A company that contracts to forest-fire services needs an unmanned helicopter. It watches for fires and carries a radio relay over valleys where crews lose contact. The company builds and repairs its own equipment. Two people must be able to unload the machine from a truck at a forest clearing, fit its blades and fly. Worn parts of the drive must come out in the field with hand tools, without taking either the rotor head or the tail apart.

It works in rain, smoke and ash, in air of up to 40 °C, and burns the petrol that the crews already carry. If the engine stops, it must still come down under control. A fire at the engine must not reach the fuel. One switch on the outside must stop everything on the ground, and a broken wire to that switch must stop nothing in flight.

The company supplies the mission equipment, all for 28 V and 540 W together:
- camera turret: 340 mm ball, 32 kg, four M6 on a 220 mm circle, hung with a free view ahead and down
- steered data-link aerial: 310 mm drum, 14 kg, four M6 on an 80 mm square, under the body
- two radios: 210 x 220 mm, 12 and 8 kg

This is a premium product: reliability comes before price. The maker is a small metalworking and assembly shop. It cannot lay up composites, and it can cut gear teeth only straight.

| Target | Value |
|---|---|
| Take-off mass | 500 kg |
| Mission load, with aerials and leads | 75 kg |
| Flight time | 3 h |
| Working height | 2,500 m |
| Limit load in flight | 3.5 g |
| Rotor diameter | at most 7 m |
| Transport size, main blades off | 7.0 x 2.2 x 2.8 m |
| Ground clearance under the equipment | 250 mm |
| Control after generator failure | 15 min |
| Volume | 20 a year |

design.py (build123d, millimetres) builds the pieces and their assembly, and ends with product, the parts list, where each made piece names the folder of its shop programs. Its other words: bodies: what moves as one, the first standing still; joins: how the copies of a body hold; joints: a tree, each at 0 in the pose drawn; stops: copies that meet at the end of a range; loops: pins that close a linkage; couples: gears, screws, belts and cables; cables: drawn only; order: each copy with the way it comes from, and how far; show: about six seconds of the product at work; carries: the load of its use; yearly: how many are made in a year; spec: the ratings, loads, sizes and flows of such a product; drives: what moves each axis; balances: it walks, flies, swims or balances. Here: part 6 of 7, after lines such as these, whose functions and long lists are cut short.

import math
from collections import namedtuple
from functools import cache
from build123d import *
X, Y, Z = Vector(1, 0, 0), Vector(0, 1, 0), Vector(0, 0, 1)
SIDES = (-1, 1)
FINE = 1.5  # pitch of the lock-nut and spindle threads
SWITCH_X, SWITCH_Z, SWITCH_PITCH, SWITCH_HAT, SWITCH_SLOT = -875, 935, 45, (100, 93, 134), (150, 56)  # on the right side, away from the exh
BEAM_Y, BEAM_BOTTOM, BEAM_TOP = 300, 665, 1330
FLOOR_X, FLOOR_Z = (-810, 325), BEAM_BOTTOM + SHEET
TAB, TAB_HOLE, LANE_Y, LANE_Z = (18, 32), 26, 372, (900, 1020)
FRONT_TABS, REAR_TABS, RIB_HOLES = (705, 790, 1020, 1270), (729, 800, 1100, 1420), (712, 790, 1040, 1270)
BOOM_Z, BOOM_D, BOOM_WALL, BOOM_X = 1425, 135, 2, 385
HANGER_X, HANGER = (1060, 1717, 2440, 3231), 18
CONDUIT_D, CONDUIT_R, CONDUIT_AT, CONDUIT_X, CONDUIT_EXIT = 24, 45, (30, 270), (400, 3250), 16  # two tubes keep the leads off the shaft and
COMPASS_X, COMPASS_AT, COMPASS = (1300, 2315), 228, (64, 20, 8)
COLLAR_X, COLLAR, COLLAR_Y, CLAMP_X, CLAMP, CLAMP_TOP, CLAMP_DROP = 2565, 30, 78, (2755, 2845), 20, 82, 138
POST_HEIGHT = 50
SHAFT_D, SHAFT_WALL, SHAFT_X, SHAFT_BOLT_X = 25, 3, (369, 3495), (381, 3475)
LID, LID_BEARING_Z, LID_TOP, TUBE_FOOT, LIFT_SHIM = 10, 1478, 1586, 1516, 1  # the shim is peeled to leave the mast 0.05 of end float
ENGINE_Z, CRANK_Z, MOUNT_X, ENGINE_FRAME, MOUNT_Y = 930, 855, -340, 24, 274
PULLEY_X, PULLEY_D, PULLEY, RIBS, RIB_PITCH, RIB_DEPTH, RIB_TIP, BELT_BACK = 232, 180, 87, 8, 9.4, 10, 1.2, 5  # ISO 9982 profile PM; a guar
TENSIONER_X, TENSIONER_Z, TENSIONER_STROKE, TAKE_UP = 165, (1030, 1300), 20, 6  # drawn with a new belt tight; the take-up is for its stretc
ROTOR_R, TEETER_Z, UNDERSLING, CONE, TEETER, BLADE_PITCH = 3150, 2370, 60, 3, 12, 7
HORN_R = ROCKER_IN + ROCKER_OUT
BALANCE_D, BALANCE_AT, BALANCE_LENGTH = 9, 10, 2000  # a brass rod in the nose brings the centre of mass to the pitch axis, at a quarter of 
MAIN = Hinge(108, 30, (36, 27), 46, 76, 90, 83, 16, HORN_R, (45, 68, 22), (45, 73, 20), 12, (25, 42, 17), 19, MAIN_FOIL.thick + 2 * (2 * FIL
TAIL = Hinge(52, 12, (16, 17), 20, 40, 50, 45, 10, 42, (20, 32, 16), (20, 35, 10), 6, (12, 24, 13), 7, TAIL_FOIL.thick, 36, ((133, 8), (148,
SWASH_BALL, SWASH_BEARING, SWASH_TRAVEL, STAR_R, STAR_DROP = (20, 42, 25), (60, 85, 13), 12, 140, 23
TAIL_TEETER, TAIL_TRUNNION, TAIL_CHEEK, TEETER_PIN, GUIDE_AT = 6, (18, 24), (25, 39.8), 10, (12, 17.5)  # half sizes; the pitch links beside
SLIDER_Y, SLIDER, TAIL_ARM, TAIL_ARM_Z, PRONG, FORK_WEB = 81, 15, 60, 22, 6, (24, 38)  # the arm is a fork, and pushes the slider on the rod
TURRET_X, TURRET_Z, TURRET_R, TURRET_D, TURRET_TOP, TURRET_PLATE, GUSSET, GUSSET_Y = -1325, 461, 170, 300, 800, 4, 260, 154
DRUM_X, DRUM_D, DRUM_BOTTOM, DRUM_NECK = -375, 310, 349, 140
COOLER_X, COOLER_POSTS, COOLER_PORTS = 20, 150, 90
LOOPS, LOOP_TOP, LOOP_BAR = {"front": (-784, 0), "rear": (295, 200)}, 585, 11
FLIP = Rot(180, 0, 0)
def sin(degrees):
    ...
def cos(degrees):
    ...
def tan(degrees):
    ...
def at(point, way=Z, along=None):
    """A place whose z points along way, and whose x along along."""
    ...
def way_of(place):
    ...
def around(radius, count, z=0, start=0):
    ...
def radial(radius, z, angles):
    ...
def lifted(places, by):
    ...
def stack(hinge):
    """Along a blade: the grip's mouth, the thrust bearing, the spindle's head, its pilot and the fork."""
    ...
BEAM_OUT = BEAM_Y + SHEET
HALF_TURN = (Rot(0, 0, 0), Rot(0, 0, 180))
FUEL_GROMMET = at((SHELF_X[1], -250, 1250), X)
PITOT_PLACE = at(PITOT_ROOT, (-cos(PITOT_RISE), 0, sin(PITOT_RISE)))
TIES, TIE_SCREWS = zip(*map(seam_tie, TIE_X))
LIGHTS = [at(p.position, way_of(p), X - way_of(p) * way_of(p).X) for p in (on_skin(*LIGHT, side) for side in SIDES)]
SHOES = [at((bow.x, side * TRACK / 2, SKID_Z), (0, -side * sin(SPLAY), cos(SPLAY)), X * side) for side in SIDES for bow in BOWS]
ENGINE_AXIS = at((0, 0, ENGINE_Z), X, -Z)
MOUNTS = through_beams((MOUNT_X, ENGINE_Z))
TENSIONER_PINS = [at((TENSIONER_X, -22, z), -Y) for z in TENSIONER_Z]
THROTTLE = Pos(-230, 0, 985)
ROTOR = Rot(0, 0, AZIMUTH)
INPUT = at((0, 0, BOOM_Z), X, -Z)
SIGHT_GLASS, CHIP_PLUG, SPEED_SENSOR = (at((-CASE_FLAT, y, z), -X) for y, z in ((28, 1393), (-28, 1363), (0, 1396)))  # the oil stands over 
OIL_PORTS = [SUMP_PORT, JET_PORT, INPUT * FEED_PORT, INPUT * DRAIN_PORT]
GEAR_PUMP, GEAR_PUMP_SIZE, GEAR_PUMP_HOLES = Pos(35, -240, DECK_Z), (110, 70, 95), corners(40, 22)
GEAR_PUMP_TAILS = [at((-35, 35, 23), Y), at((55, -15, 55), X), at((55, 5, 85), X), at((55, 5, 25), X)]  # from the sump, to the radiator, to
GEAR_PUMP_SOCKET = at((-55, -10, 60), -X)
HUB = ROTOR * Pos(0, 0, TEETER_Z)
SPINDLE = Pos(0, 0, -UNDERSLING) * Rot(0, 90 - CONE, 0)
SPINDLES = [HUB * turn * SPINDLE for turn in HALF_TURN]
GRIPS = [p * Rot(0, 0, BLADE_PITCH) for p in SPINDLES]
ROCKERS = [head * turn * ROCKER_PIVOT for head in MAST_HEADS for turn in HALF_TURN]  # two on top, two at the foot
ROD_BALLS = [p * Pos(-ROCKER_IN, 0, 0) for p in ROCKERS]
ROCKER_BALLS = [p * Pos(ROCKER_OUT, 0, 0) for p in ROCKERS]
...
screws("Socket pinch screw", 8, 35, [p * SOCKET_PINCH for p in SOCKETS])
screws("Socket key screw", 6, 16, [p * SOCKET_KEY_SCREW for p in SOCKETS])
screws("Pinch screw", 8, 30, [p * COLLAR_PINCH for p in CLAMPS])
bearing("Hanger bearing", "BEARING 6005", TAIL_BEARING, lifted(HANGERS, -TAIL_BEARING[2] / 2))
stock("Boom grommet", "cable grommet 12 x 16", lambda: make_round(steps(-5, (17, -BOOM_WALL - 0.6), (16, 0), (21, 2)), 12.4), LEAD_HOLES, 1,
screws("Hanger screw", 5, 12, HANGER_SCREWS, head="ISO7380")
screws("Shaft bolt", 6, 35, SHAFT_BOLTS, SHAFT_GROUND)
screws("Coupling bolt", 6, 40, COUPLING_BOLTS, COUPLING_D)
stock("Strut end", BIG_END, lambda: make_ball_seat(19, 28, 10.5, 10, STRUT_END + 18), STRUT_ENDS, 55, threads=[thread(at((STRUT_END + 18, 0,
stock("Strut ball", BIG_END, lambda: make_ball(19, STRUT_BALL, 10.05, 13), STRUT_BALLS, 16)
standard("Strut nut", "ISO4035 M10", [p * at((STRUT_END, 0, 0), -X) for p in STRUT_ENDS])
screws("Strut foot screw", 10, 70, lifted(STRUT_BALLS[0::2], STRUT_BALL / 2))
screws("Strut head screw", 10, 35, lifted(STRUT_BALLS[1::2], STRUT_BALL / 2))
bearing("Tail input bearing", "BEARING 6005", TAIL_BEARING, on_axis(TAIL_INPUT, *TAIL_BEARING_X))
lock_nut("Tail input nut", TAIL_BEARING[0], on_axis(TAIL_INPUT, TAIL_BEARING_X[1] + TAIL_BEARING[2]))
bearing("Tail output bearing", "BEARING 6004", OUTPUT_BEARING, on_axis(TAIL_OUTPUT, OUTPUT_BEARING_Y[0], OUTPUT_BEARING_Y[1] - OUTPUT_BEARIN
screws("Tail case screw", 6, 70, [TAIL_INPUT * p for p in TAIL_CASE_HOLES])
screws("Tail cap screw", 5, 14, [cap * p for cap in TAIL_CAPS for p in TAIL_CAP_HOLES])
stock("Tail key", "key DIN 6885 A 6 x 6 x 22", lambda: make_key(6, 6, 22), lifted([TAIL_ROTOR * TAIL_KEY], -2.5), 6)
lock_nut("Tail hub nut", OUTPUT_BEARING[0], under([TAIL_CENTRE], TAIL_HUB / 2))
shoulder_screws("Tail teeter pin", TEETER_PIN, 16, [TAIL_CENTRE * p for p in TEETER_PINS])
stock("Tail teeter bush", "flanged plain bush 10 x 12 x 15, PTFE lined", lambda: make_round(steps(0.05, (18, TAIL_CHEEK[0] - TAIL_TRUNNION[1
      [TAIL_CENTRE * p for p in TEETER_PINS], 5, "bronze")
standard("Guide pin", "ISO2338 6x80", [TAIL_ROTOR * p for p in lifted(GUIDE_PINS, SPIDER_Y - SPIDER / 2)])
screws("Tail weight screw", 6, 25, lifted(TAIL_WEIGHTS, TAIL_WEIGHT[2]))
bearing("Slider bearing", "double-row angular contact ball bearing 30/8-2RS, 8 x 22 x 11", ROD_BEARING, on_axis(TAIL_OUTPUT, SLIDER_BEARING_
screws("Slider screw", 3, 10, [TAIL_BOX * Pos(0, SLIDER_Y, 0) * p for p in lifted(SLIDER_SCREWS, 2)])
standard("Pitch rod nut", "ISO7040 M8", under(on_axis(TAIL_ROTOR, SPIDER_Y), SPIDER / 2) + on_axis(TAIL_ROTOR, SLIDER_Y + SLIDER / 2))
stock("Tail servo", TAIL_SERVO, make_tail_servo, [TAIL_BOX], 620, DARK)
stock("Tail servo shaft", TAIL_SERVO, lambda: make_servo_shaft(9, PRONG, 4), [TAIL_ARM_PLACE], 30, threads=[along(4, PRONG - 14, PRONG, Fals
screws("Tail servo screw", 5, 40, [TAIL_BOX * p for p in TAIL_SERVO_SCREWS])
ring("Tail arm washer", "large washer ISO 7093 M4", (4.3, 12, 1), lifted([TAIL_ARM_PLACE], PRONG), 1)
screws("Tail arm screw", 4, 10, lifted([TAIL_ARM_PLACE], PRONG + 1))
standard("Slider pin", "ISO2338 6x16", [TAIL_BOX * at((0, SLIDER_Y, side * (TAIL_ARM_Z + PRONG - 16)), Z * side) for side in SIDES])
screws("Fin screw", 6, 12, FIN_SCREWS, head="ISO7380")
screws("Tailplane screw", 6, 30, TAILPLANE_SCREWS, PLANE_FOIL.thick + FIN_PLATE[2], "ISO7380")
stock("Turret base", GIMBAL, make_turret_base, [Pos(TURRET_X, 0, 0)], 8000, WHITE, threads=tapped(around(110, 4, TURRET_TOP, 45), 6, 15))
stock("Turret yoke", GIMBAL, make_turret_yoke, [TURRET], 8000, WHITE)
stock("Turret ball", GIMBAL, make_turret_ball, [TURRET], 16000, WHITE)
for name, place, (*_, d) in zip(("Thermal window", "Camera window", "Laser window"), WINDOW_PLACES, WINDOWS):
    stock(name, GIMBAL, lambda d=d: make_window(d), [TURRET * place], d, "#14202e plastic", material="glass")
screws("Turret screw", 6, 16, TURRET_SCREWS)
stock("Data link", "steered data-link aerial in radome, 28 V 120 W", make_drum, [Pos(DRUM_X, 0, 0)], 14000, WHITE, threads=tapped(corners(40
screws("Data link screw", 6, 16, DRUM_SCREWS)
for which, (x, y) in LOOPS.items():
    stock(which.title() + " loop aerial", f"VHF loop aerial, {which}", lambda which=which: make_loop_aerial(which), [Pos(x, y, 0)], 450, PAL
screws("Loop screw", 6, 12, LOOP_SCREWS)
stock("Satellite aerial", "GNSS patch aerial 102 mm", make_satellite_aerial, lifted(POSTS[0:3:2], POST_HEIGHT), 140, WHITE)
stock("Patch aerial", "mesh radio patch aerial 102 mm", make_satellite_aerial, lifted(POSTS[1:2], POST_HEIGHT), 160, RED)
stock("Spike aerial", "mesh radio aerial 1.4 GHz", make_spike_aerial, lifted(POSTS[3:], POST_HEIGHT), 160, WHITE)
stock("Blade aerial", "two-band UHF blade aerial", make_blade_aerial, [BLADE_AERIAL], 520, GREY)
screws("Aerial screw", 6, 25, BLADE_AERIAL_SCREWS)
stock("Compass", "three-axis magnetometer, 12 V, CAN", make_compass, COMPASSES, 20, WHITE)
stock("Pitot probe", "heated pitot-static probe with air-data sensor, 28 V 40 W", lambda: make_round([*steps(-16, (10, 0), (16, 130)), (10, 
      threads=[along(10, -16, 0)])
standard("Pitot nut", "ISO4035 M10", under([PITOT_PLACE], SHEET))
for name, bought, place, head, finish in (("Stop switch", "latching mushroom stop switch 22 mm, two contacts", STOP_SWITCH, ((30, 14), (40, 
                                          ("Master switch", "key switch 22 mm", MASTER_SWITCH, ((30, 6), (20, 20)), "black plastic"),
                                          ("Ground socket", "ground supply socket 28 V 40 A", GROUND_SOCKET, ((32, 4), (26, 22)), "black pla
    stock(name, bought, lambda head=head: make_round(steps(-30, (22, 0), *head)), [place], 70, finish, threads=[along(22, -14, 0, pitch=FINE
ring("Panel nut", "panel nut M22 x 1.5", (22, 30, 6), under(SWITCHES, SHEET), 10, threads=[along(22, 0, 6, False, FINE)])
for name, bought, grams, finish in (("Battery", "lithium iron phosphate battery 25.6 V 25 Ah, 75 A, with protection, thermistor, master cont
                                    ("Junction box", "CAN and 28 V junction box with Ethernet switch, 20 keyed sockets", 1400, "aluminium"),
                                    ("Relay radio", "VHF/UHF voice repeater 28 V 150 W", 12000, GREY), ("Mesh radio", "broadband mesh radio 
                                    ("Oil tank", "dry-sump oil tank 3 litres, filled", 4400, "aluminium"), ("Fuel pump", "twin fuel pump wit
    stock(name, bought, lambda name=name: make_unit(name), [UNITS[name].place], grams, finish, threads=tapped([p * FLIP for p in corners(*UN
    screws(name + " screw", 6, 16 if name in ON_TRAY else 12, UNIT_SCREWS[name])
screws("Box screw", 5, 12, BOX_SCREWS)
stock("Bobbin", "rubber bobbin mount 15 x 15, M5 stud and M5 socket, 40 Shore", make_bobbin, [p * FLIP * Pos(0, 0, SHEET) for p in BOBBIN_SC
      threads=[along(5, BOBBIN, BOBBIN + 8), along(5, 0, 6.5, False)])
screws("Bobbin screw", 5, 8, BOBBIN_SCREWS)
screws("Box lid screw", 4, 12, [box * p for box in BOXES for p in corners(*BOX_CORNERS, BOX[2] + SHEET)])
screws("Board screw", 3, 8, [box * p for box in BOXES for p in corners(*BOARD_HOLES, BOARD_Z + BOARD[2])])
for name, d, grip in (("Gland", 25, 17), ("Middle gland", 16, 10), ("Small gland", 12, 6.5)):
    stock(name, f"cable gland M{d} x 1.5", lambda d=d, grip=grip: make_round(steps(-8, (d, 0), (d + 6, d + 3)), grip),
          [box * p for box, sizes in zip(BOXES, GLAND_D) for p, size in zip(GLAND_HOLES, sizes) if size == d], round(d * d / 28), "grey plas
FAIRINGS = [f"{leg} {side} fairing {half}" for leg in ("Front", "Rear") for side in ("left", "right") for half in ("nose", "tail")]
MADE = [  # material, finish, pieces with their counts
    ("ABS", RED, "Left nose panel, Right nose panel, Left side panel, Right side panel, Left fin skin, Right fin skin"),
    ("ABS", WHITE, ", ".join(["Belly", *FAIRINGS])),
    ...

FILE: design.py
PIECES, COUNT = {name: item.entry for name, item in STOCK.items()}, {name: len(item.places) for name, item in STOCK.items()}
for material, finish, names in MADE:
    for item in names.split(", "):
        name = item.lstrip("0123456789 ")
        PIECES[name], COUNT[name] = {"folder": name.lower().replace(" ", "_"), "material": material, "finish": finish}, int(item.removesuffix(name) or 1)


# Threads between made pieces
for hinge, spindles, (hub, spindle, nut, grip) in ((MAIN, [turn * SPINDLE for turn in HALF_TURN], ("Hub", "Spindle", "Grip nut", "Grip")), (TAIL, TAIL_HUB_SPINDLES, ("Tail hub", "Tail spindle", "Tail grip nut", "Tail grip"))):
    mouth, shoulder = stack(hinge)[0], hinge.face - hinge.socket
    PIECES[hub]["threads"] = [thread(p, hinge.stud[0], hinge.stud[1] + 3, pitch=FINE) for p in lifted(spindles, shoulder)]
    PIECES[spindle]["threads"] = [along(hinge.stud[0], spindle_root(hinge), shoulder - 3, pitch=FINE)]
    PIECES[nut]["threads"] = [along(hinge.thread, mouth + 3, mouth + 0.6 * hinge.nut, pitch=FINE)]
    PIECES[grip]["threads"] = [along(hinge.thread, mouth, mouth + 0.6 * hinge.nut + 2, False, FINE)]
PIECES["Horn post"]["threads"] = [along(16, stack(MAIN)[0] + 3, stack(MAIN)[0] + MAIN.lever)]
PIECES["Pitch lever"]["threads"] = [thread(Pos(0, HORN_R, MAIN.lever), 16, MAIN.lever)]
PIECES["Trunnion"]["threads"] = [along(14, -26, -4)]
PIECES["Engine frame"]["threads"] = tapped(lifted(MOUNTS, MOUNT_Y - BEAM_OUT), 14, 30)
PIECES["Aerial post"]["threads"] = [along(8, -14, -3)]
PIECES["Hanger"]["threads"] = tapped(radial(BOOM_D / 2 - BOOM_WALL - 0.1, 0, (90,)), 8, 14)
for name in ("Strut collar", "Aerial clamp"):
    PIECES[name]["threads"] = tapped([at((0, CLAMP_TOP, 0), Y)], 8, CLAMP_TOP - BOOM_D / 2)


def every(*names):
    return [f"{name}-{k + 1}" for name in names for k in range(COUNT[name])]


def nth(k, *names):
    return [f"{name}-{k + 1}" for name in names]


def pair(k, *names):
    return nth(2 * k, *names) + nth(2 * k + 1, *names)


def rings(name, k=0):
    return nth(k, name + " inner", name + " outer")


def xyz(vector):
    return [round(v, 4) for v in Vector(vector)]


def joint(name, kind, on, moves, place, limits=None, **more):
    return {"name": name, "type": kind, "on": on, "moves": moves, "at": xyz(place.position), "axis": xyz(way_of(place)), **({"range": limits} if limits else {}), **more}


def loop(a, b, place, kind="ball", **more):
    return {"between": [a, b], "at": xyz(place.position), "axis": xyz(way_of(place)), **({"type": kind} if kind else {}), **more}


def drive(name, by, rated, peak, speed, **more):
    return {"joint": name, "by": by, "rated": rated, "peak": peak, "speed": speed, **more}


BODIES = {
    "frame": ["Left beam-1"],
    "engine": every("Engine", "Engine frame", "Engine screw", "Trunnion", "Throttle servo", "Throttle screw", "Belt keeper", "Keeper band", "Keeper screw") + nth(0, "Tensioner pin", "Tensioner washer", "Tensioner pin nut"),
    "throttle": every("Throttle shaft"), "tensioner": every("Tensioner"), "tensioner rod": every("Tensioner rod"),
    "engine pulley": every("Engine flange", "Lower pulley", "Pulley screw"),
    # The upper pulley drives through the freewheel, and is overrun by the rotors when the engine stops
    "drive shaft": every("Pinion shaft", "Pinion bearing inner", "Pinion nut", "Upper pulley", "Front pulley bearing", "Rear pulley bearing", "Freewheel", "Freewheel key", "Pulley key", "Pulley nut", "Tail shaft",
                         "Coupling", "Coupling bolt", "Coupling bolt nut", "Shaft bolt", "Shaft bolt nut", "Hanger bearing inner", "Tail wheel", "Tail input bearing inner", "Tail input nut",
                         "Pinion spacer", "Tail input spacer", "Pulley cover", "Pulley cover screw"),
    "mast": every("Mast", "Crown hub", "Crown wheel", "Crown screw", "Cross bolt", "Cross bolt nut", "Mast bearing inner", "Lift shim", "Lift bearing inner", "Rain cap", "Mast head", "Foot bolt", "Foot bolt nut",
                  "Teeter bolt", "Teeter nut", "Rocker pin", "Rod guide"),
    "hub": every("Hub", "Teeter bush", "Spindle", "Spindle screw", "Inboard bearing inner", "Thrust bearing inner", "Outboard bearing inner"),
    "swash slider": every("Swash ball"), "fixed ring": every("Fixed ring", "Swash seat", "Swash bearing inner", "Swash nut"),
    "turning ring": every("Turning ring", "Swash bearing outer", "Retainer", "Retainer screw"),
    "tail rotor": every("Tail rotor shaft", "Tail output bearing inner", "Hub spacer", "Tail key", "Tail trunnion", "Tail hub nut", "Tail teeter pin"),
    "tail hub": every("Tail hub", "Tail teeter bush", "Tail spindle", "Tail spindle screw", "Tail inboard bearing inner", "Tail thrust bearing inner", "Tail outboard bearing inner"),
    "spider": every("Spider", "Guide pin", "Pitch rod", "Pitch rod nut", "Slider bearing inner"), "slider": every("Slider", "Slider bearing outer", "Slider plate", "Slider screw", "Slider pin"),
    "tail arm": every("Tail arm", "Tail servo shaft", "Tail arm washer", "Tail arm screw"),
    "turret yoke": every("Turret yoke"), "turret ball": every("Turret ball", "Thermal window", "Camera window", "Laser window"), "fan": every("Fan wheel")}
for k in range(2):
    BODIES[f"blade {k + 1}"] = nth(k, "Grip", "Grip nut", "Pitch lever", "Horn post", "Blade", "Balance rod", "Tip cap", "Blade bolt", "Blade bolt nut", "Lag bolt", "Lag bolt nut", "Inboard bearing outer",
                                   "Thrust bearing outer", "Outboard bearing outer", "Root filler", "Blade core", "Blade edge", "Upper root plate", "Lower root plate", "Grease nipple") + pair(k, "Blade skin", "Doubler", "Root shim")
    BODIES[f"tail blade {k + 1}"] = nth(k, "Tail grip", "Tail grip nut", "Tail lever", "Tail blade", "Tail tip cap", "Tail blade bolt", "Tail blade bolt nut", "Tail lag bolt", "Tail lag bolt nut",
                                        "Tail inboard bearing outer", "Tail thrust bearing outer", "Tail outboard bearing outer", "Tail root filler") + nth(k + 2, "Grease nipple") + pair(k, "Tail weight", "Tail weight screw")
BODIES |= {f"rocker {k + 1}": nth(k, "Rocker", "Rocker bush") for k in range(4)}
BODIES |= {f"servo arm {k + 1}": nth(k, "Servo arm", "Servo shaft", "Arm washer", "Arm screw") for k in range(3)}
ROD_NAMES = every("Push rod", "Pitch link")
BODIES |= {f"rod {k + 1}": [name, *nth(2 * k, "Rod end", "Rod nut"), *nth(2 * k + 1, "Rod end", "Rod nut")] for k, name in enumerate(ROD_NAMES)}
for k in range(2):
    BODIES[f"rod {k + 1}"] += every("Rod sleeve")[3 * k:3 * k + 3]
BODIES |= {f"link {k + 1}": nth(k, "Link") + [f"Link ring-{n + 1}" for n, (link, _) in enumerate(LINK_EYES) if link == k] for k in range(len(LINKS))}

# Each ball and its screw move with the lever that carries them
CARRIERS = {"rocker": (ROD_BALLS, ROCKER_BALLS), "blade": (HORN_BALLS,), "servo arm": (ARM_BALLS,), "tail blade": (TAIL_HORN_BALLS,)}
CARRIER = {id(ball): f"{name} {k + 1}" for name, groups in CARRIERS.items() for balls in groups for k, ball in enumerate(balls)}
CARRIER |= {id(ball): name for name, balls in (("turning ring", RING_BALLS), ("fixed ring", STAR_BALLS), ("spider", SPIDER_BALLS)) for ball in balls}
BALL_SCREW = {id(ball): copy for ball, copy in zip(ROD_BALLS + ROCKER_BALLS + ARM_BALLS + HORN_BALLS + RING_BALLS + STAR_BALLS + SPIDER_BALLS + TAIL_HORN_BALLS, every("Fork screw", "Ball screw"))}
for ball, copy in [*zip(STOCK["Rod end ball"].places + STOCK["Link ball"].places, every("Rod end ball", "Link ball"))]:
    BODIES[CARRIER[id(ball)]].append(copy)
for key, copy in BALL_SCREW.items():
    BODIES[CARRIER[key]].append(copy)
for n, k in enumerate(SCISSORS):
    BODIES[f"link {k + 1}"] += nth(n, "Scissor bush")
    BODIES[CARRIER[id(LINK_ENDS[k][0])]] += nth(n, "Scissor sleeve")

SERVO_RANGE = [-35, 35]
JOINTS = [
    joint("engine tilt", "hinge", "frame", "engine", MOUNTS[0], [-0.68, 2.27]),
    joint("tensioner swing", "hinge", "frame", "tensioner", TENSIONER_PINS[1], [-3, 3]),
    joint("belt tensioner", "slide", "tensioner", "tensioner rod", Pos(TENSIONER_X, 0, TENSIONER_Z[0]), [-TAKE_UP, TENSIONER_STROKE]),
    joint("throttle", "hinge", "engine", "throttle", THROTTLE, [-60, 20]),  # its shaft turns the butterfly inside the engine
    joint("engine", "hinge", "engine", "engine pulley", ENGINE_AXIS * Pos(0, 0, PULLEY_X)),
    joint("drive shaft", "hinge", "frame", "drive shaft", INPUT * Pos(0, 0, PULLEY_X)),
    joint("main rotor", "hinge", "frame", "mast", Pos(0, 0, LID_BEARING_Z)),
    joint("teeter", "hinge", "mast", "hub", HUB * at((0, 0, 0), Y), [-TEETER, TEETER], holds_by="load"),  # free: the blades balance, and the air sets its angle in flight
    joint("collective", "slide", "frame", "swash slider", SWASH, [-SWASH_TRAVEL, SWASH_TRAVEL]),
    joint("cyclic", "ball", "swash slider", "fixed ring", SWASH, [-9, 9]),
    joint("swash bearing", "hinge", "fixed ring", "turning ring", SWASH),
    joint("tail rotor", "hinge", "frame", "tail rotor", TAIL_OUTPUT),
    joint("tail teeter", "hinge", "tail rotor", "tail hub", TAIL_CENTRE * at((0, 0, 0), Y), [-TAIL_TEETER, TAIL_TEETER], holds_by="load"),  # free, like the main rotor's
    joint("tail pitch", "slide", "tail rotor", "spider", TAIL_ROTOR * Pos(0, 0, SPIDER_Y), [-13.3, 8.5]),
    joint("slider", "turn-slide", "tail arm", "slider", TAIL_BOX * at((0, SLIDER_Y, TAIL_ARM_Z), -X), {"slide": [0, 1.5], "turn": [-12.5, 8]}, about=[0, 0, 1]),
    joint("tail servo", "hinge", "frame", "tail arm", TAIL_ARM_PLACE, [-8, 12.5]),
    joint("turret pan", "hinge", "frame", "turret yoke", Pos(TURRET_X, 0, TURRET_NECK)),
    joint("turret tilt", "hinge", "turret yoke", "turret ball", TURRET * TURRET_AXIS, [-110, 20]),
    joint("fan", "hinge", "frame", "fan", FAN * Pos(0, 0, SHROUD + 50)),
    *(joint(f"servo {k + 1}", "hinge", "frame", f"servo arm {k + 1}", p, SERVO_RANGE) for k, p in enumerate(SERVO_ARMS)),
    *(joint(f"rocker {k + 1}", "hinge", "mast", f"rocker {k + 1}", p, [-27, 27]) for k, p in enumerate(ROCKERS)),
    *(joint(f"blade pitch {k + 1}", "hinge", "hub", f"blade {k + 1}", p * Pos(0, 0, stack(MAIN)[1]), [-16, 16]) for k, p in enumerate(SPINDLES)),
    *(joint(f"tail blade pitch {k + 1}", "hinge", "tail hub", f"tail blade {k + 1}", p * Pos(0, 0, stack(TAIL)[1]), [-18, 12]) for k, p in enumerate(TAIL_SPINDLES)),
    *(joint(f"rod {k + 1}", "ball", CARRIER[id(a)], f"rod {k + 1}", a) for k, (a, _) in enumerate(ROD_PAIRS)),
    *(joint(f"link {k + 1}", "hinge" if k in SCISSORS else "ball", CARRIER[id(a)], f"link {k + 1}", a) for k, (a, _) in enumerate(LINK_ENDS))]
LOOPS_CLOSED = [loop("tensioner rod", "engine", TENSIONER_PINS[0], None),
                *(loop("slider", "spider", place, None) for place in on_axis(TAIL_OUTPUT, SLIDER_BEARING_Y, SLIDER_Y + SLIDER / 2)),
                *(loop(f"rod {k + 1}", CARRIER[id(b)], b) for k, (_, b) in enumerate(ROD_PAIRS)),
                *(loop(f"link {k + 1}", CARRIER[id(b)], b) for k, (_, b) in enumerate(LINK_ENDS))]


def joins(kind, first, second):
    """Copy by copy; a shorter list serves several in turn."""
    count = max(len(first), len(second))
    return [[first[k * len(first) // count], second[k * len(second) // count], kind] for k in range(count)]


def seats(name, shaft, housing, inner="press", outer="press"):
    return joins(inner, every(name + " inner"), shaft) + joins(outer, every(name + " outer"), housing)


# "glue" on a ring, pin, rod or tube is retaining compound or epoxy; the drive shaft's and the grips' bearings come out with heat
JOINS = [
    *joins("glue", every(*FAIRINGS[0::2]), every(*FAIRINGS[1::2])), *joins("glue", every(*FAIRINGS), every("Front bow", "Rear bow")),
    *joins("glue", every("Left nose panel", "Right nose panel"), every("Left side panel", "Right side panel")), ["Duct wall-1", "Intake duct-1", "weld"],
    *joins("glue", every("Left fin skin"), every("Right fin skin", "Upper tip rib", "Lower tip rib")), *joins("glue", every("Right fin skin"), every("Upper tip rib", "Lower tip rib")),
    *joins("glue", every("Left fin skin", "Right fin skin", "Upper spar", "Lower spar"), every("Tail cartridge")), *joins("glue", every("Upper tip rib", "Lower tip rib"), every("Upper spar", "Lower spar")),
    *(join for name in ("Upper conduit", "Lower conduit") for join in joins("glue", every(name), every("Hanger"))), ["Fin plate-1", "Upper spar-1", "weld"],
    ["Tail guard-1", "Lower spar-1", "glue"], *joins("glue", every("Tail tip cap"), every("Tail blade")), *joins("glue", every("Tailplane cap"), every("Tailplane")),
    *joins("glue", every("Tip cap"), every("Blade")), *joins("glue", every("Balance rod"), every("Blade")),
    *(join for k, plate in enumerate(("Upper root plate", "Lower root plate")) for under_it in (every("Blade"), every("Blade skin")[k::2], every("Doubler")[k::2]) for join in joins("glue", every(plate), under_it)),
    *joins("glue", every("Root filler", "Tail root filler"), every("Blade", "Tail blade")), *joins("glue", every("Root shim"), every("Doubler")),
    *(join for name in ("Blade", "Blade core", "Blade edge") for join in joins("glue", every("Blade skin"), every(name))),
    *joins("glue", every("Strut plug"), every("Strut")), *joins("glue", every("Compass"), every("Boom")),
    *joins("glue", every("Tank pad"), nth(0, *["Tank shelf"] * 3, "Upper firewall", *["Tank bridge"] * 2)), *joins("glue", every("Strap liner"), every("Tank strap")),
    *joins("glue", ["Satellite aerial-1", "Patch aerial-1", "Satellite aerial-2", "Spike aerial-1"], every("Aerial post")), *joins("glue", every("Position light"), every("Left side panel", "Right side panel")),
    *joins("glue", every("Position lens"), every("Position light")),
    *joins("glue", every("Mast tube"), every("Gear lid", "Tube head")), ["Rain cap-1", "Mast-1", "glue"], *joins("glue", every("Rod guide"), every("Mast")),
    *joins("weld", every("Wheel lug"), every("Left skid", "Right skid")), ["Tailpipe-1", "Silencer-1", "weld"],
    ["Exhaust sleeve-1", "Tailpipe-1", "press"],  # wound under tension, its end tucked in
    *joins("clamp", every("Saddle cap"), every("Front bow", "Rear bow")), *joins("clamp", every("Boom socket", "Strut collar", "Aerial clamp"), every("Boom")),
    *joins("press", every("Skid cap"), every("Left skid", "Right skid")), *joins("press", every("Rod sleeve"), every("Push rod")),
    *joins("press", every("Filler seal", "Outlet seal"), every("Tank")), *joins("press", every("Filler cap", "Fuel outlet"), every("Filler seal", "Outlet seal")),
    *seats("Mast bearing", every("Mast"), every("Gear case", "Tube head")), *seats("Lift bearing", every("Mast"), every("Gear lid")),
    *seats("Pinion bearing", every("Pinion shaft"), every("Pinion cartridge")), *seats("Hanger bearing", every("Tail shaft"), every("Hanger"), inner="glue"),
    *seats("Tail input bearing", every("Tail wheel"), every("Tail cartridge")), *seats("Tail output bearing", every("Tail rotor shaft"), every("Right tail cap", "Left tail cap")),
    *seats("Inboard bearing", every("Spindle"), every("Grip nut"), outer="glue"), *seats("Outboard bearing", every("Spindle"), every("Grip"), outer="glue"),
    *seats("Tail inboard bearing", every("Tail spindle"), every("Tail grip nut"), outer="glue"), *seats("Tail outboard bearing", every("Tail spindle"), every("Tail grip"), outer="glue"),
    *seats("Swash bearing", every("Fixed ring"), every("Turning ring")), *seats("Slider bearing", every("Pitch rod"), every("Slider")),
    *joins("press", every("Front pulley bearing", "Freewheel", "Rear pulley bearing"), every("Upper pulley")),

    ["Pinion seal-1", "Pinion cartridge-1", "press"], ["Mast seal-1", "Gear case-1", "press"], ["Swash seat-1", "Fixed ring-1", "glue"],
    *joins("glue", every("Guide pin"), every("Spider")), *joins("glue", every("Slider pin"), every("Slider")), ["Pitch rod-1", "Spider-1", "glue"],
    *joins("press", every("Teeter bush", "Tail teeter bush"), every("Hub", "Tail hub")), *joins("press", every("Rocker bush"), every("Rocker")),
    *joins("glue", every("Link ring", "Scissor bush"), [f"Link-{k + 1}" for k in [*(link for link, _ in LINK_EYES), *SCISSORS]])]
JOINS += joins("crimp", every("Rivet nut"), every("Front frame", "Rear frame")) + [["Keeper band-1", "Belt keeper-1", "weld"]]


def put(copies, way=Z, travel=40):
    return [{"put": [copies] if isinstance(copies, str) else copies, "from": xyz(way_of(way) if isinstance(way, Location) else way), "travel": travel}]


def each(copies, ways, travel):
    return [step for copy, way in zip(copies, ways) for step in put(copy, way, travel)]


def driven(*names):
    """Screws, nuts and plugs, each along its own axis: all copies of a piece, or one copy."""
    steps = []
    for copy in (c for name in names for c in (every(name) if name in STOCK else [name])):
        name, number = copy.rsplit("-", 1)
        steps += put(copy, STOCK[name].places[int(number) - 1], STOCK[name].travel + 2)
    return steps + [step for name in names if name + " nut" in STOCK for step in driven(name + " nut")]


def aside(name, first, *steps, way=Z, travel=40):
    """A group that is built on the bench and then put in."""
    return [{"group": name, "steps": [{"put": [first] if isinstance(first, str) else first}, *sum(steps, [])]}, *put("@" + name, way, travel)]


def ball_screws(balls):
    return driven(*(BALL_SCREW[id(ball)] for ball in balls))


def link_in(k, way):
    eyes = [nth(n, "Link ring", "Link ball") for n, (link, _) in enumerate(LINK_EYES) if link == k] + [nth(n, name) for n, link in enumerate(SCISSORS) if link == k for name in ("Scissor bush", "Scissor sleeve")]
    return aside(f"link {k + 1}", f"Link-{k + 1}", *(put(eye, LINKS[k], 15) for eye in eyes), way=way)


def rod_in(k, way, travel):
    ends = [aside(f"rod end {n + 1}", nth(n, "Rod end", "Rod end ball"), put(f"Rod nut-{n + 1}", out, 20), way=-out, travel=20) for n in (2 * k, 2 * k + 1) for out in [Plane(ROD_ENDS[n]).x_dir]]
    return aside(f"rod {k + 1}", ROD_NAMES[k], *(put(copy, RODS[k], 1000) for copy in every("Rod sleeve")[3 * k:3 * k + 3]), *ends, way=way, travel=travel)


def rocker_in(k):
    return aside(f"rocker {k + 1}", f"Rocker-{k + 1}", put(f"Rocker bush-{k + 1}", ROCKERS[k], 26), way=Z if k < 2 else -Z) + driven(f"Rocker pin-{k + 1}")


def feathering(k, tail=False):
    """Spindle, bearings and grip of one blade."""
    name = lambda piece: "Tail " + piece.lower() if tail else piece
    copy, out = lambda piece: f"{name(piece)}-{k + 1}", way_of((TAIL_SPINDLES if tail else SPINDLES)[k])
    link = put(pair(k, "Tail weight"), out, 20) + driven(*pair(k, "Tail weight screw")) + link_in(5 + k, -out) + ball_screws(TAIL_HORN_BALLS[k:k + 1]) if tail else []
    return [*aside(copy("Spindle").lower(), copy("Spindle"), put(rings(name("Thrust bearing"), k), -out, 140),
                   aside(copy("Grip nut").lower(), copy("Grip nut"), put(rings(name("Inboard bearing"), k), -out, 20), way=-out, travel=120),
                   put(rings(name("Outboard bearing"), k), out, 20), way=out, travel=65), *driven(copy("Spindle screw")),
            *aside(copy("Grip").lower(), copy("Grip"), put(copy("Lever" if tail else "Pitch lever"), -out, 20), driven(f"Grease nipple-{k + 1 + 2 * tail}"), link, way=out, travel=105)]


def blade_in(k):
    out, faces = GRIPS[k], (-Plane(GRIPS[k]).x_dir, Plane(GRIPS[k]).x_dir)
    return aside(f"blade {k + 1}", f"Blade-{k + 1}", put(f"Root filler-{k + 1}", -way_of(out), MAIN.filler), put(f"Balance rod-{k + 1}", out, BALANCE_LENGTH + 10),
                 put(f"Blade skin-{2 * k + 1}", faces[0], 10), put(f"Blade core-{k + 1}", faces[1], 30), put(f"Blade edge-{k + 1}", faces[1], 30), put(f"Blade skin-{2 * k + 2}", faces[1], 10),
                 each(nth(k, "Upper root plate", "Lower root plate"), faces, 20), each(pair(k, "Doubler"), faces, 10), each(pair(k, "Root shim"), faces, 10), put(f"Tip cap-{k + 1}", out), way=out, travel=140)


def side_in(side, way, ties=()):
    """One side of the pod, with the ties that it carries."""
    steps = [put(f"Seam tie-{k + 1}", -way_of(tie), 15) + driven(f"Tie screw-{2 * k + 2}") for k, tie in enumerate(ties)]
    return aside(side.lower() + " side", side + " nose panel-1", put(side + " side panel-1", X), *steps, way=way, travel=450)


def strut_in(k):
    ends = [put(f"Strut plug-{n + 1}", -out, 25) + aside(f"strut end {n + 1}", nth(n, "Strut end", "Strut ball"), put(f"Strut nut-{n + 1}", out, 25), way=-out, travel=25)
            for n in (2 * k, 2 * k + 1) for out in [Plane(STRUT_ENDS[n]).x_dir]]
    return put(f"Strut spacer-{k + 1}", ACROSS[k]) + aside(f"strut {k + 1}", f"Strut-{k + 1}", *ends, way=ACROSS[k], travel=100)


ACROSS, ROTOR_Y = (-Y, Y), Plane(ROTOR).y_dir
LEG_WAYS = [-way_of(p) for p in SHOES]
AVIONICS = aside(
    "avionics", "Avionics tray-1", put(every("Cross member")[:4], -Z), *(put(name + "-1") + driven(name + " screw") for name in ON_TRAY),
    *(aside(f"box {k + 1}", box + "-1", put(board + "-1", Z, 50), driven(*every("Board screw")[4 * k:4 * k + 4], *every("Gland", "Small gland", "Middle gland")[4 * k:4 * k + 4]), put(f"Box lid-{k + 1}"),
            driven(*every("Box lid screw")[4 * k:4 * k + 4]), *[put(every("Bobbin"), -Z, 12)] * k) for k, (box, board) in enumerate((("Box", "Power board"), ("Computer box", "Flight computer")))),
    driven("Box screw", "Bobbin screw"), travel=550)
REAR_END = aside(
    "rear end", "Rear frame-1", driven(*every("Rivet nut")[2 * len(FRONT_TABS):]), driven("Hose grommet", "Fan grommet"),
    aside("cooling", "Intake duct-1", put("Duct wall-1", -Y), put("Radiator-1", X), driven("Radiator screw"), put(every("Fan frame", "Fan wheel"), X), driven("Fan screw"), way=X), driven("Duct rivet"),
    aside("exhaust", "Silencer-1", put("Tailpipe-1", SILENCER_OUTLET), [{"put": ["Exhaust sleeve-1"], "in_place": "wound"}], way=X, travel=420), driven("Silencer screw"), way=X, travel=60)
ENGINE_IN = aside(
    "engine", every("Engine", "Engine flange"), put("Engine frame-1", -X), driven("Engine screw"), put(every("Throttle servo", "Throttle shaft")), driven("Throttle screw"),
    aside("keeper", "Belt keeper-1", put("Keeper band-1", X), way=-Z, travel=60), driven("Keeper screw"), put("Lower pulley-1", X, 110), driven("Pulley screw"), travel=650)
SWASHPLATE = aside(
    "swashplate", "Servo tray-1", put("Guide post-1"), driven("Post nut"), *(put(nth(k, "Servo", "Servo shaft")) for k in range(3)), driven("Servo screw"),
    aside("rings", "Fixed ring-1", put(every("Swash seat", "Swash ball"), -Z, 50),
          aside("turning ring", "Turning ring-1", put(rings("Swash bearing")), put("Retainer-1"), driven("Retainer screw")), put("Swash nut-1"), travel=70),
    each(every("Servo arm"), SERVO_ARMS, 26), driven("Arm washer", "Arm screw", "Post washer", "Post screw"), *(link_in(k, Z) for k in range(5)), ball_screws(ARM_BALLS + STAR_BALLS + RING_BALLS), way=-Z, travel=200)
GEARBOX = aside(
    "gearbox", "Gear case-1", put(rings("Mast bearing"), Z, 150),
    aside("mast", "Mast-1", put(every("Rod guide"), Z, 900), put("Crown hub-1", -Z, 210), driven("Cross bolt"), put("Crown wheel-1", Z, 1050), driven("Crown screw"), put("Lift shim-1", Z, 950), travel=210),
    aside("pinion", "Pinion shaft-1", put(rings("Pinion bearing"), X, 260), put("Pinion spacer-1", X, 220), put("Pinion cartridge-1", X, 260), put(rings("Pinion bearing", 1), X, 200), put("Pinion nut-1", X, 180),
          put("Pinion seal-1", X, 170), put("Cartridge O-ring-1", -X, 60), way=X, travel=70),
    driven("Cartridge screw", "Sight glass", "Chip plug", "Speed sensor", "Oil nipple"),
    aside("lid", "Gear lid-1", put("Lid O-ring-1", -Z), put(rings("Lift bearing"), -Z, 50), put("Mast tube-1", Z, 80), driven("Tube screw", "Breather"), put("Tube head-1", Z, 50), travel=950),
    driven("Lid screw"), put(rings("Mast bearing", 1), Z, 250), put("Rain cap-1", Z, 230),
    put("Mast seal-1", -Z, 70),  # over a fitting sleeve, once the mast and its bearings are pressed: until then a tube anvil backs the lower inner ring through the seal's seat
    put("Upper pulley-1", X, 150), put("Front pulley bearing-1", X, 150), [{"put": ["Pulley key-1"], "path": [xyz(way_of(INPUT * PINION_KEY) * 6), [130, 0, 0]]}],
    put("Freewheel-1", X, 130), put("Freewheel key-1", X, 80), put("Rear pulley bearing-1", X, 80), put("Pulley cover-1", X, 70), driven("Pulley cover screw"), put("Pulley nut-1", X, 70),
    aside("deck", "Deck-1", put("Clevis-1", -Z), driven("Clevis screw"), put(every("Boom socket")), driven("Socket screw"), put("Gear oil pump-1"), driven("Gear pump screw"),
          aside("fire floor", "Fire floor-1", put(every("Floor grommet"), Z, 10), way=-Z, travel=60), driven("Fire floor screw"), way=-Z, travel=150), driven("Case screw"),
    put("Mast head-2", -Z, 60), driven("Foot bolt"), rocker_in(2), rocker_in(3), rod_in(0, Z, 1250), rod_in(1, Z, 1250), ball_screws(ROD_BALLS[2:]),
    put(every("Pillar"), -Z), driven(*every("Pillar screw")[3:]), SWASHPLATE, driven(*every("Pillar screw")[:3]), ball_screws(ROCKER_BALLS[2:]),
    put(every("Tensioner", "Tensioner rod"), X, 150), driven("Tensioner washer-2", "Tensioner pin-2"), put("Tensioner pin nut-2", Y, 14.4), travel=450)
TAIL_DRIVE = aside(
    "tail drive", "Tail case-1", aside("left cap", "Left tail cap-1", put(rings("Tail output bearing", 1), Y, 70), way=-Y), put("Tail rotor shaft-1", Y, 220),
    aside("right cap", "Right tail cap-1", put(rings("Tail output bearing"), -Y), way=Y), driven("Tail cap screw"),
    aside("tail input", "Tail wheel-1", put(rings("Tail input bearing"), -X, 135), put("Tail input spacer-1", -X, 125), put("Tail cartridge-1", -X, 140), put(rings("Tail input bearing", 1), -X, 80), put("Tail input nut-1", -X, 70), way=-X),
    driven("Tail case screw"), put("Tail shaft-1", -X, 60), driven("Shaft bolt"),
    *(aside(f"hanger {k + 1}", f"Hanger-{k + 1}", put(rings("Hanger bearing", k), X), way=-X, travel=HANGER_X[k] - SHAFT_X[0] + 20) for k in (3, 2, 1, 0)),
    put(every("Upper conduit", "Lower conduit"), -X, CONDUIT_X[1] - SHAFT_X[0] + 20), way=X, travel=3300)
ORDER = [{"put": ["Left beam-1"]}, *put("Floor-1"), *put("Right beam-1", Y), *put(every("Heat shield") + every("Cross member")[4:]), *driven("Floor rivet", "Shield rivet", "Member bolt"),
         *aside("switches", "Switch bracket-1", put(every("Stop switch", "Ground socket", "Master switch"), Y), put(every("Panel nut"), -Y), way=Y), *driven("Bracket rivet"),
         *each(every("Front saddle", "Rear saddle"), ACROSS * 2, 40), *driven("Saddle screw"), *AVIONICS, *driven("Tray rivet"),
         *aside("front frame", "Front frame-1", driven(*every("Rivet nut")[:2 * len(FRONT_TABS)]), put(every("Gusset"), -X), put("Stiffener-1", X, 20), driven(*every("Gusset screw")[:4]), way=-X),
         *driven("Front rivet"), *put("Turret plate-1", -Z), *driven(*every("Gusset screw")[4:]), *put("Pitot bracket-1"), *driven("Plate rivet"),
         *each(every("Left seam rib", "Right seam rib", "Left middle rib", "Right middle rib"), ACROSS * 2, 40), *driven("Rib screw"),
         *REAR_END, *driven("Rear rivet"),
         *put("Oil tank-1", Z, 700), *driven("Oil tank screw"),
         *put("Belly-1", -Z, 330), *driven("Belly screw", "Pitot probe", "Pitot nut"),
         *put(every("Data link", "Oil cooler", "Front loop aerial", "Rear loop aerial"), -Z, 70), *driven("Data link screw", "Cooler screw"), *put(every("Loop screw"), Z, 160),
         *put(every("Front bow", "Rear bow"), -Z, 60), *put(every("Saddle cap"), -Z), *driven("Bow screw"), *each(every("Shoe"), LEG_WAYS, 65), *driven("Leg bolt"),
         *each(every(*FAIRINGS), (-X, X) * 4, 60),
         *(step for k, side in enumerate(("Left", "Right")) for step in aside(side.lower() + " skid", side + " skid-1", put(f"Wheel lug-{k + 1}"), driven(*every("Skid cap")[2 * k:2 * k + 2]), way=LEG_WAYS[2 * k])),
         *driven("Skid bolt"), *aside("firewall", "Firewall-1", put(every("Grommet"), X, 10), travel=600), *driven(*every("Firewall rivet")[:6]),
         *ENGINE_IN, *each(every("Engine mount"), ACROSS, 40), *driven("Mount bolt"), *each(every("Trunnion"), ACROSS, 65),
         *aside("shelf", "Tank shelf-1", put("Fuel pump-1"), driven("Fuel pump screw", *every("Tank pad")[:3]), travel=250), *driven("Shelf rivet", *every("Seam rivet")[:3]),
         *aside("upper firewall", "Upper firewall-1", driven("Fuel grommet", "Tank pad-4"), way=X, travel=60), *driven(*every("Firewall rivet")[6:], *every("Seam rivet")[3:]),
         *GEARBOX, *driven("Deck bolt", "Tensioner washer-1", "Tensioner pin-1", "Tensioner pin nut-1"), {"put": ["Belt-1"], "in_place": "wound"},
         *put("Coupling-1", X, 30), *put("Boom-1", X, 130), *driven("Socket key screw"), *each(every("Strut collar", "Aerial clamp"), (X,) * 3, 1050),
         *TAIL_DRIVE, *driven("Hanger screw", *every("Coupling bolt"), "Coupling bolt nut-1"), {"put": ["Coupling bolt nut-2"], "path": [[0, 0, -14], [-20, 0, 0], [0, 340, 0]]},
         *driven("Socket pinch screw", "Pinch screw"), *put(every("Aerial post")), *put(every("Satellite aerial", "Patch aerial", "Spike aerial")), *put("Blade aerial-1", -Z), *driven("Aerial screw"),
         *aside("upper spar", "Upper spar-1", put("Fin plate-1", SPARS[0], 15), put("Upper tip rib-1", -way_of(SPARS[0]), 720), way=SPARS[0], travel=50), *put("Lower spar-1", SPARS[1], 50), *put("Lower tip rib-1", SPARS[1], 120),
         *put("Right fin skin-1", Y, 100), *put("Left fin skin-1", -Y, 220), *driven("Fin screw"), *put("Tail guard-1", GUARD_WAY, 130),
         *aside("tailplane", "Tailplane-1", each(every("Tailplane cap"), ACROSS, 10)), *driven("Tailplane screw"),
         *put("Hub spacer-1", -Y, 95), *put("Tail key-1", TAIL_ROTOR * TAIL_KEY, 10), *put("Tail trunnion-1", -Y, 45), *put("Tail hub nut-1", -Y),
         *aside("tail hub", "Tail hub-1", each(every("Tail teeter bush"), [-way_of(TAIL_CENTRE * p) for p in TEETER_PINS], 16), way=-Y, travel=50), *driven("Tail teeter pin"), *feathering(0, True), *feathering(1, True),
         *put(every("Tail servo", "Tail servo shaft"), X), *driven("Tail servo screw"), *put("Tail arm-1", Z, 70), *driven("Tail arm washer", "Tail arm screw"),
         *aside("spider", "Pitch rod-1", aside("guide", "Spider-1", put(every("Guide pin"), Y, 20), way=-Y), driven("Pitch rod nut-1"), way=-Y, travel=305),
         *ball_screws(SPIDER_BALLS),
         *aside("slider", "Slider-1", put(rings("Slider bearing"), Y), put("Slider plate-1", Y), driven("Slider screw"), way=Y), *driven("Pitch rod nut-2", "Slider pin"),
         *(step for k, p in enumerate(TAIL_GRIPS) for step in aside(f"tail blade {k + 1}", f"Tail blade-{k + 1}", put(f"Tail root filler-{k + 1}", -way_of(p), 90), put(f"Tail tip cap-{k + 1}", p), way=p, travel=50)), *driven("Tail blade bolt", "Tail lag bolt"),
         *put("Tank bridge-1", Z, 200), *driven(*every("Strap screw")[4:], *every("Tank pad")[4:]), *aside("tank", "Tank-1", driven("Outlet seal", "Filler seal"), put("Fuel outlet-1", -Y), put("Filler cap-1"), travel=1400),
         *(step for k in range(2) for step in aside(f"strap {k + 1}", f"Tank strap-{k + 1}", put(f"Strap liner-{k + 1}", X), travel=450)), *driven(*every("Strap screw")[:4]),
         *put(every("Turret base", "Turret yoke", "Turret ball", "Thermal window", "Camera window", "Laser window"), -Z, 200), *driven("Turret screw"),
         *side_in("Right", Y, TIES), *side_in("Left", -Y), *driven("Panel screw", *every("Tie screw")[::2]),
         *(step for k, p in enumerate(LIGHTS) for step in put(nth(k, "Position light", "Position lens"), p, 22)),
         *strut_in(0), *strut_in(1), *driven("Strut foot screw", "Strut head screw", "Boom grommet", "Compass"),
         *aside("hub", "Hub-1", each(every("Teeter bush"), (ROTOR_Y, -ROTOR_Y), 22), travel=210), *put("Mast head-1", Z, 140), *put("Teeter bolt-1", ROTOR_Y, 130), *driven("Teeter nut"),
         *rocker_in(0), *rocker_in(1), *ball_screws(ROD_BALLS[:2]), *feathering(0), *feathering(1), *each(every("Horn post"), [-way_of(p) for p in GRIPS], 18),
         *rod_in(2, ROTOR_Y, 40), *rod_in(3, -ROTOR_Y, 40), *ball_screws(ROCKER_BALLS[:2] + HORN_BALLS),
         *blade_in(0), *blade_in(1), *driven("Blade bolt", "Lag bolt")]

def cable(d, *points, end="frame", finish="black rubber"):
    """From corner to corner, each rounded to four diameters. The last point may ride on another body."""
    points = [p.position if isinstance(p, Location) else Vector(p) for p in points]
    ways = [(b - a).normalized() for a, b in zip(points, points[1:])]
    through = [(points[0], ways[0])]
    for corner, a, b in zip(points[1:], ways, ways[1:]):
        reach = max(4 * d * tan(a.get_angle(b) / 2), d)
        through += [(corner - a * reach, a), (corner + b * reach, b)]
    return {"d": d, "finish": finish, "through": [["frame", xyz(p), xyz(way)] for p, way in through] + [[end, xyz(points[-1]), xyz(ways[-1])]]}


def hose(d, *places, finish="black rubber"):
    """From a tail on the frame, through its grommets, to a tail on the engine."""
    return {"d": d, "finish": finish, "through": [*(["frame", xyz(p.position), xyz(way_of(p))] for p in places[:-1]), ["engine", xyz(places[-1].position), xyz(-way_of(places[-1]))]]}


def tip(socket, length=PLUG[1]):
    return socket * Pos(0, 0, length)


def rise(unit, k, z):
    """Straight up from a socket of a unit."""
    x, y, top = (UNITS[unit].place * Pos(*UNITS[unit].sockets[k], UNITS[unit].size[2] + PLUG[1])).position
    return [(x, y, top), (x, y, z)]


def from_box(box, k, out, z):
    """From a terminal on a board, through its gland and up."""
    gland = BOXES[box] * GLAND_HOLES[k]
    x, y, level = tip(gland, out).position
    return [tip(gland, -18), (x, y, level), (x, y, z)]


def lane(side, level, k, start, z, end):
    """Out through a beam's window at start and z, and aft through the ribs as far as end."""
    y, height = side * (LANE_Y + 14 * (k % 3 - 1)), LANE_Z[level] + 14 * (k // 3 - 1)
    return [(start, side * (BEAM_Y - 20), z), (start, y, height), (end, y, height)]


def grommet(side, k, end):
    y, z = 60 * side + 10.5 * cos(60 * k), 1035 + 10.5 * sin(60 * k)
    return [(-540, y, z), (end, y, z)]


def up_boom(side, k, y, z, end):
    """Up through the fire floor, and along a conduit in the boom."""
    x = 340 + 6 * k
    return [(150 + 20 * k, side * 255, 1170), (x, side * 215, 1280), (x, side * 215, BOOM_Z + z), (x, y, BOOM_Z + z), (end, y, BOOM_Z + z)]


def to_post(n, lead, k):
    hole, top = LEAD_HOLES[n].position.X, tip(POSTS[n], POST_HEIGHT + 3).position
    y, z, _ = (CONDUITS[0] * around(4, 4, 0, 15)[n]).position
    return cable(4, *lead, *up_boom(1, k, y, z, hole), (hole, 0, BOOM_Z + CONDUIT_R), (hole, 0, top.Z), (top.X + math.copysign(51, hole - top.X), 0, top.Z))


def to_servo(k, lead, x, z, *corners):
    end = tip(STATIONS[k] * SERVO_SOCKET).position
    way = grommet(1, k, x)
    return cable(7, *lead, *way, (x, way[-1][1], z), *((u, v, z) for u, v in corners), (end.X, end.Y, z), end)


# Electrics
#   28 V bus: generator 2.5 kW (90 A, fused at 100 A) and battery 25 Ah (80 A fuse), each by 2 x 16 mm2. 50 A go through the power board; the battery alone carries them for 25 minutes.
#   The key switch closes the battery's contactor and excites the generator. The ground socket charges the battery. Every supply lead carries its own return.
#   The starter (70 A) has a lead of its own from the battery. The fan (21 A) is fed by its relay on the engine, which drops with the ignition.
#   Power board: a fuse for each swashplate servo (5 A, its limit), the tail servo (2 A), throttle and tensioner (4 A), the engine (ignition, fuel pump with its valve and gear oil pump, 7 A),
#     the turret (7 A), the radios (9 A), data link, pitot probe and lights (6 A), and 12 V 1 A for the flight computer. All leave by one loom, 2.5 mm2 each with a 10 mm2 return, for the junction box.
#   The stop switch, on a fuse of its own, pulls in three relays whose break contacts cut all drives; a broken stop lead cuts none in flight.
#   Flight computer: 12 V in, 3.3 V on the board; one CAN bus to the junction box and one to the two compasses; two satellite aerials 1.5 m apart give the heading, by coaxial leads.
#   From the junction box, one loom each with 28 V and CAN to those loads, each with its driver and encoder inside, and to the rotor speed sensor and the fuel level sender.
#   The looms to turret, data link and mesh radio also carry Ethernet for the video.
J = lambda k, z: rise("Junction box", k, z)
TO_PUMP = [GEAR_PUMP * tail for tail in GEAR_PUMP_TAILS]
SUMP, JET, FEED, DRAIN = OIL_PORTS
SENDER = FUEL_OUTLET * Pos(0, 11, 0)
CABLES = [
    cable(16, *rise("Battery", 0, 1040), *from_box(0, 0, 95, 1040)[::-1]),
    cable(16, *from_box(0, 1, 110, 0)[:2], (-760, -10, 826), (-640, -35, 900), tip(GENERATOR_SOCKET), end="engine"),
    cable(16, *from_box(0, 2, 95, 960), *J(0, 960)[::-1]),
    cable(6, *from_box(0, 3, 60, 900), (STOP_SWITCH.position.X, 20, 900), (STOP_SWITCH.position.X, 200, SWITCH_Z), tip(STOP_SWITCH, -30)),
    cable(10, *rise("Battery", 1, 1015), (SWITCH_X, 180, 1015), (SWITCH_X, 280, SWITCH_Z), tip(GROUND_SOCKET, -30)),
    cable(5, *rise("Battery", 3, 1095), (MASTER_SWITCH.position.X, 272, 1095), (MASTER_SWITCH.position.X, 272, SWITCH_Z), tip(MASTER_SWITCH, -30)),
    cable(8, *from_box(1, 3, 70, 920), *J(1, 920)[::-1]),
    cable(6, *J(18, 1045), (-1080, 60, 1045), (-1290, 40, 900), tip(PITOT_PLACE, -70), tip(PITOT_PLACE, -16)),
    cable(10, *J(2, 990), (-1080, 0, 990), (TURRET_X, 0, 990), (TURRET_X, 0, TURRET_TOP + 14)),
    cable(8, *J(3, 1075), *rise("Relay radio", 0, 1075)[::-1]),
    cable(8, *J(9, 975), *rise("Mesh radio", 0, 975)[::-1]),
    cable(8, *J(4, 1090), *grommet(-1, 1, -402), (-402, 0, 850), (DRUM_X, 0, 760), (DRUM_X, 0, FLOOR_Z + PLUG[1])),
    to_servo(0, J(10, 1035), -255, 1268), to_servo(1, J(11, 1050), -243, 1275, (-160, 211)), to_servo(2, J(12, 1062), -267, 1290, (-200, -230), (110, -230)),
    cable(8, *J(13, 1005), *grommet(1, 4, -385), (-385, 50, 900), tip(IGNITION_SOCKET), end="engine"),
    cable(5, *J(14, 1020), *grommet(1, 3, -345), tip(THROTTLE_SOCKET, 45), tip(THROTTLE_SOCKET, 11), end="engine"),
    cable(4, *J(15, 990), *grommet(1, 5, -203), (-203, 65, SPEED_SENSOR.position.Z), tip(SPEED_SENSOR, 65), tip(SPEED_SENSOR, 24)),
    cable(10, tip(FAN * FAN_SOCKET), tip(FAN * FAN_SOCKET, 58), (780, 205, 835), tip(FAN_GROMMET, 200), tip(FAN_GROMMET, -100), (332.5, 125, 950), tip(FAN_RELAY, 55), tip(FAN_RELAY), end="engine"),
    cable(6, *J(16, 1080), *grommet(-1, 5, -262), (-262, -250, 1026), (-100, -250, 1026), (-100, -250, 1400), tip(GEAR_PUMP * GEAR_PUMP_SOCKET)),
    cable(6, *J(5, 1100), (-680, -200, 1085), *lane(-1, 1, 6, -630, 1030, 224), (224, -250, 1095), (224, -70, 1095), tip(TENSIONER_SOCKET, 45), tip(TENSIONER_SOCKET), end="tensioner"),
    cable(5, *J(6, 1235), (-700, -230, 1235), *rise("Fuel pump", 1, 1235)[::-1]),
    cable(4, *J(19, 1245), (-690, -240, 1245), (SENDER.position.X, -240, 1245), tip(SENDER, 45), tip(SENDER, 6)),
    *(cable(4, *lead, *lane(side, 0, 1, x, z, -330), tip(LIGHTS[side > 0], -55), tip(LIGHTS[side > 0], -12))
      for side, lead, x, z in ((-1, [*J(7, 1082), (-620, -190, 1075)], -612, 1005), (1, J(17, 945), -640, 945))),
    cable(6, *J(8, 1000), *lane(1, 1, 0, -660, 1000, 150), *up_boom(1, 0, 0, -38, 3300), *((x, TAIL_LEAD[0], BOOM_Z + TAIL_LEAD[1]) for x in (3440, 3574)),
          tip(TAIL_BOX * TAIL_SERVO_SOCKET, 45), tip(TAIL_BOX * TAIL_SERVO_SOCKET)),
    to_post(0, from_box(1, 1, 50, 990) + lane(1, 1, 3, -960, 990, 170), 1), to_post(2, from_box(1, 2, 50, 1005) + lane(1, 1, 4, -930, 1005, 190), 2),
    to_post(1, rise("Mesh radio", 1, 1010) + lane(1, 1, 6, -600, 1010, 210), 3), to_post(3, rise("Mesh radio", 2, 995) + lane(1, 1, 7, -580, 995, 230), 4),
    cable(4, *from_box(1, 0, 50, 1012), *lane(-1, 1, 3, -980, 1005, 210), *up_boom(-1, 3, -6, -48, COMPASS_X[0]), tip(COMPASSES[0], -6)),
    cable(4, tip(COMPASSES[0], -6), *((x, -6, BOOM_Z - 48) for x in COMPASS_X), tip(COMPASSES[1], -6)),
    *(cable(5, *rise("Relay radio", k, 1020), *lane(-1, 1, k, -670 + 20 * k, 1020, 150 + 20 * k), *up_boom(-1, k, 2.6 * side, -43.5, LEAD_HOLES[4].position.X), (LEAD_HOLES[4].position.X, 2.6 * side, BOOM_Z - 92),
            tip(BLADE_AERIAL * socket, 50), tip(BLADE_AERIAL * socket)) for k, side, socket in zip((1, 2), SIDES, BLADE_AERIAL_SOCKETS)),
    cable(5, *rise("Relay radio", 3, 1007), (-600, 0, 1007), (-600, 0, 725), (LOOPS["front"][0], 0, 725), (LOOPS["front"][0], 0, FLOOR_Z + PLUG[1])),
    cable(5, *rise("Relay radio", 4, 1007), *lane(-1, 0, 7, -570, 1007, 275), (275, -150, 914), (295, -150, 706), (*LOOPS["rear"], 706), (*LOOPS["rear"], FLOOR_Z + PLUG[1])),
    cable(12, *rise("Battery", 2, 1035), *grommet(-1, 3, -392), (-392, *tuple(STARTER_SOCKET.position)[1:]), tip(STARTER_SOCKET), end="engine"),
    # Fuel: tank, pump and valve above the shelf, then one fire-sleeved hose to the engine
    cable(10, tip(FUEL_OUTLET, 22), tip(FUEL_OUTLET, 70), (FUEL_OUTLET.position.X, -265, 1280), *rise("Fuel pump", 0, 1280)[::-1]),
    cable(10, *rise("Fuel pump", 2, FUEL_GROMMET.position.Z), tip(FUEL_GROMMET, 58), (-221, -250, FUEL_INLET.position.Z), tip(FUEL_INLET, 155), tip(FUEL_INLET, 65), end="engine"),
    # Gearbox oil: sump, pump, radiator, jet over the teeth; a feed to the pinion's bearings, and their drain
    cable(8, tip(SUMP, 22), tip(TO_PUMP[0])),
    cable(8, tip(TO_PUMP[1]), tip(TO_PUMP[1], 100), (290, -233, 1395), (290, -233, 1220), (370, -168, 1220), tip(GEAR_OIL_TAILS[0])),
    cable(8, tip(GEAR_OIL_TAILS[1]), (360, -152, 1220), (290, -217, 1220), (290, -217, 1440), (200, -185, 1440), tip(JET, 70), tip(JET, 22)),
    cable(8, tip(TO_PUMP[2]), (FEED.position.X, -235, BOOM_Z), tip(FEED, 22)),
    cable(8, tip(DRAIN, 22), tip(DRAIN, 52), (DRAIN.position.X, -235, 1365), tip(TO_PUMP[3])),
    # Engine oil, coolant and exhaust
    cable(12, tip(COOLER_INLET), tip(COOLER_INLET, 65), (110, -140, 735), tip(OIL_OUTLET, 70), tip(OIL_OUTLET), end="engine"),
    cable(12, tip(COOLER_OUTLET), tip(COOLER_OUTLET, 115), (342, COOLER_PORTS, 630), (342, COOLER_PORTS, 735), (275, 205, 735), (275, 205, 1030), *rise("Oil tank", 1, 1030)[::-1]),
    cable(12, *rise("Oil tank", 0, 1020), tip(OIL_INLET, 70), tip(OIL_INLET), end="engine"),
    *(hose(25, tip(a, 25), wall * FLIP, tip(b, 25)) for a, wall, b in zip(RADIATOR_TAILS, HOSE_GROMMETS, WATER_TAILS)), hose(40, tip(SILENCER_INLET, 60), tip(TURBO, 20), finish="steel")]

SERVOS = [f"servo {k + 1}" for k in range(3)]  # their drives are limited to the rated torque, for the sake of the links
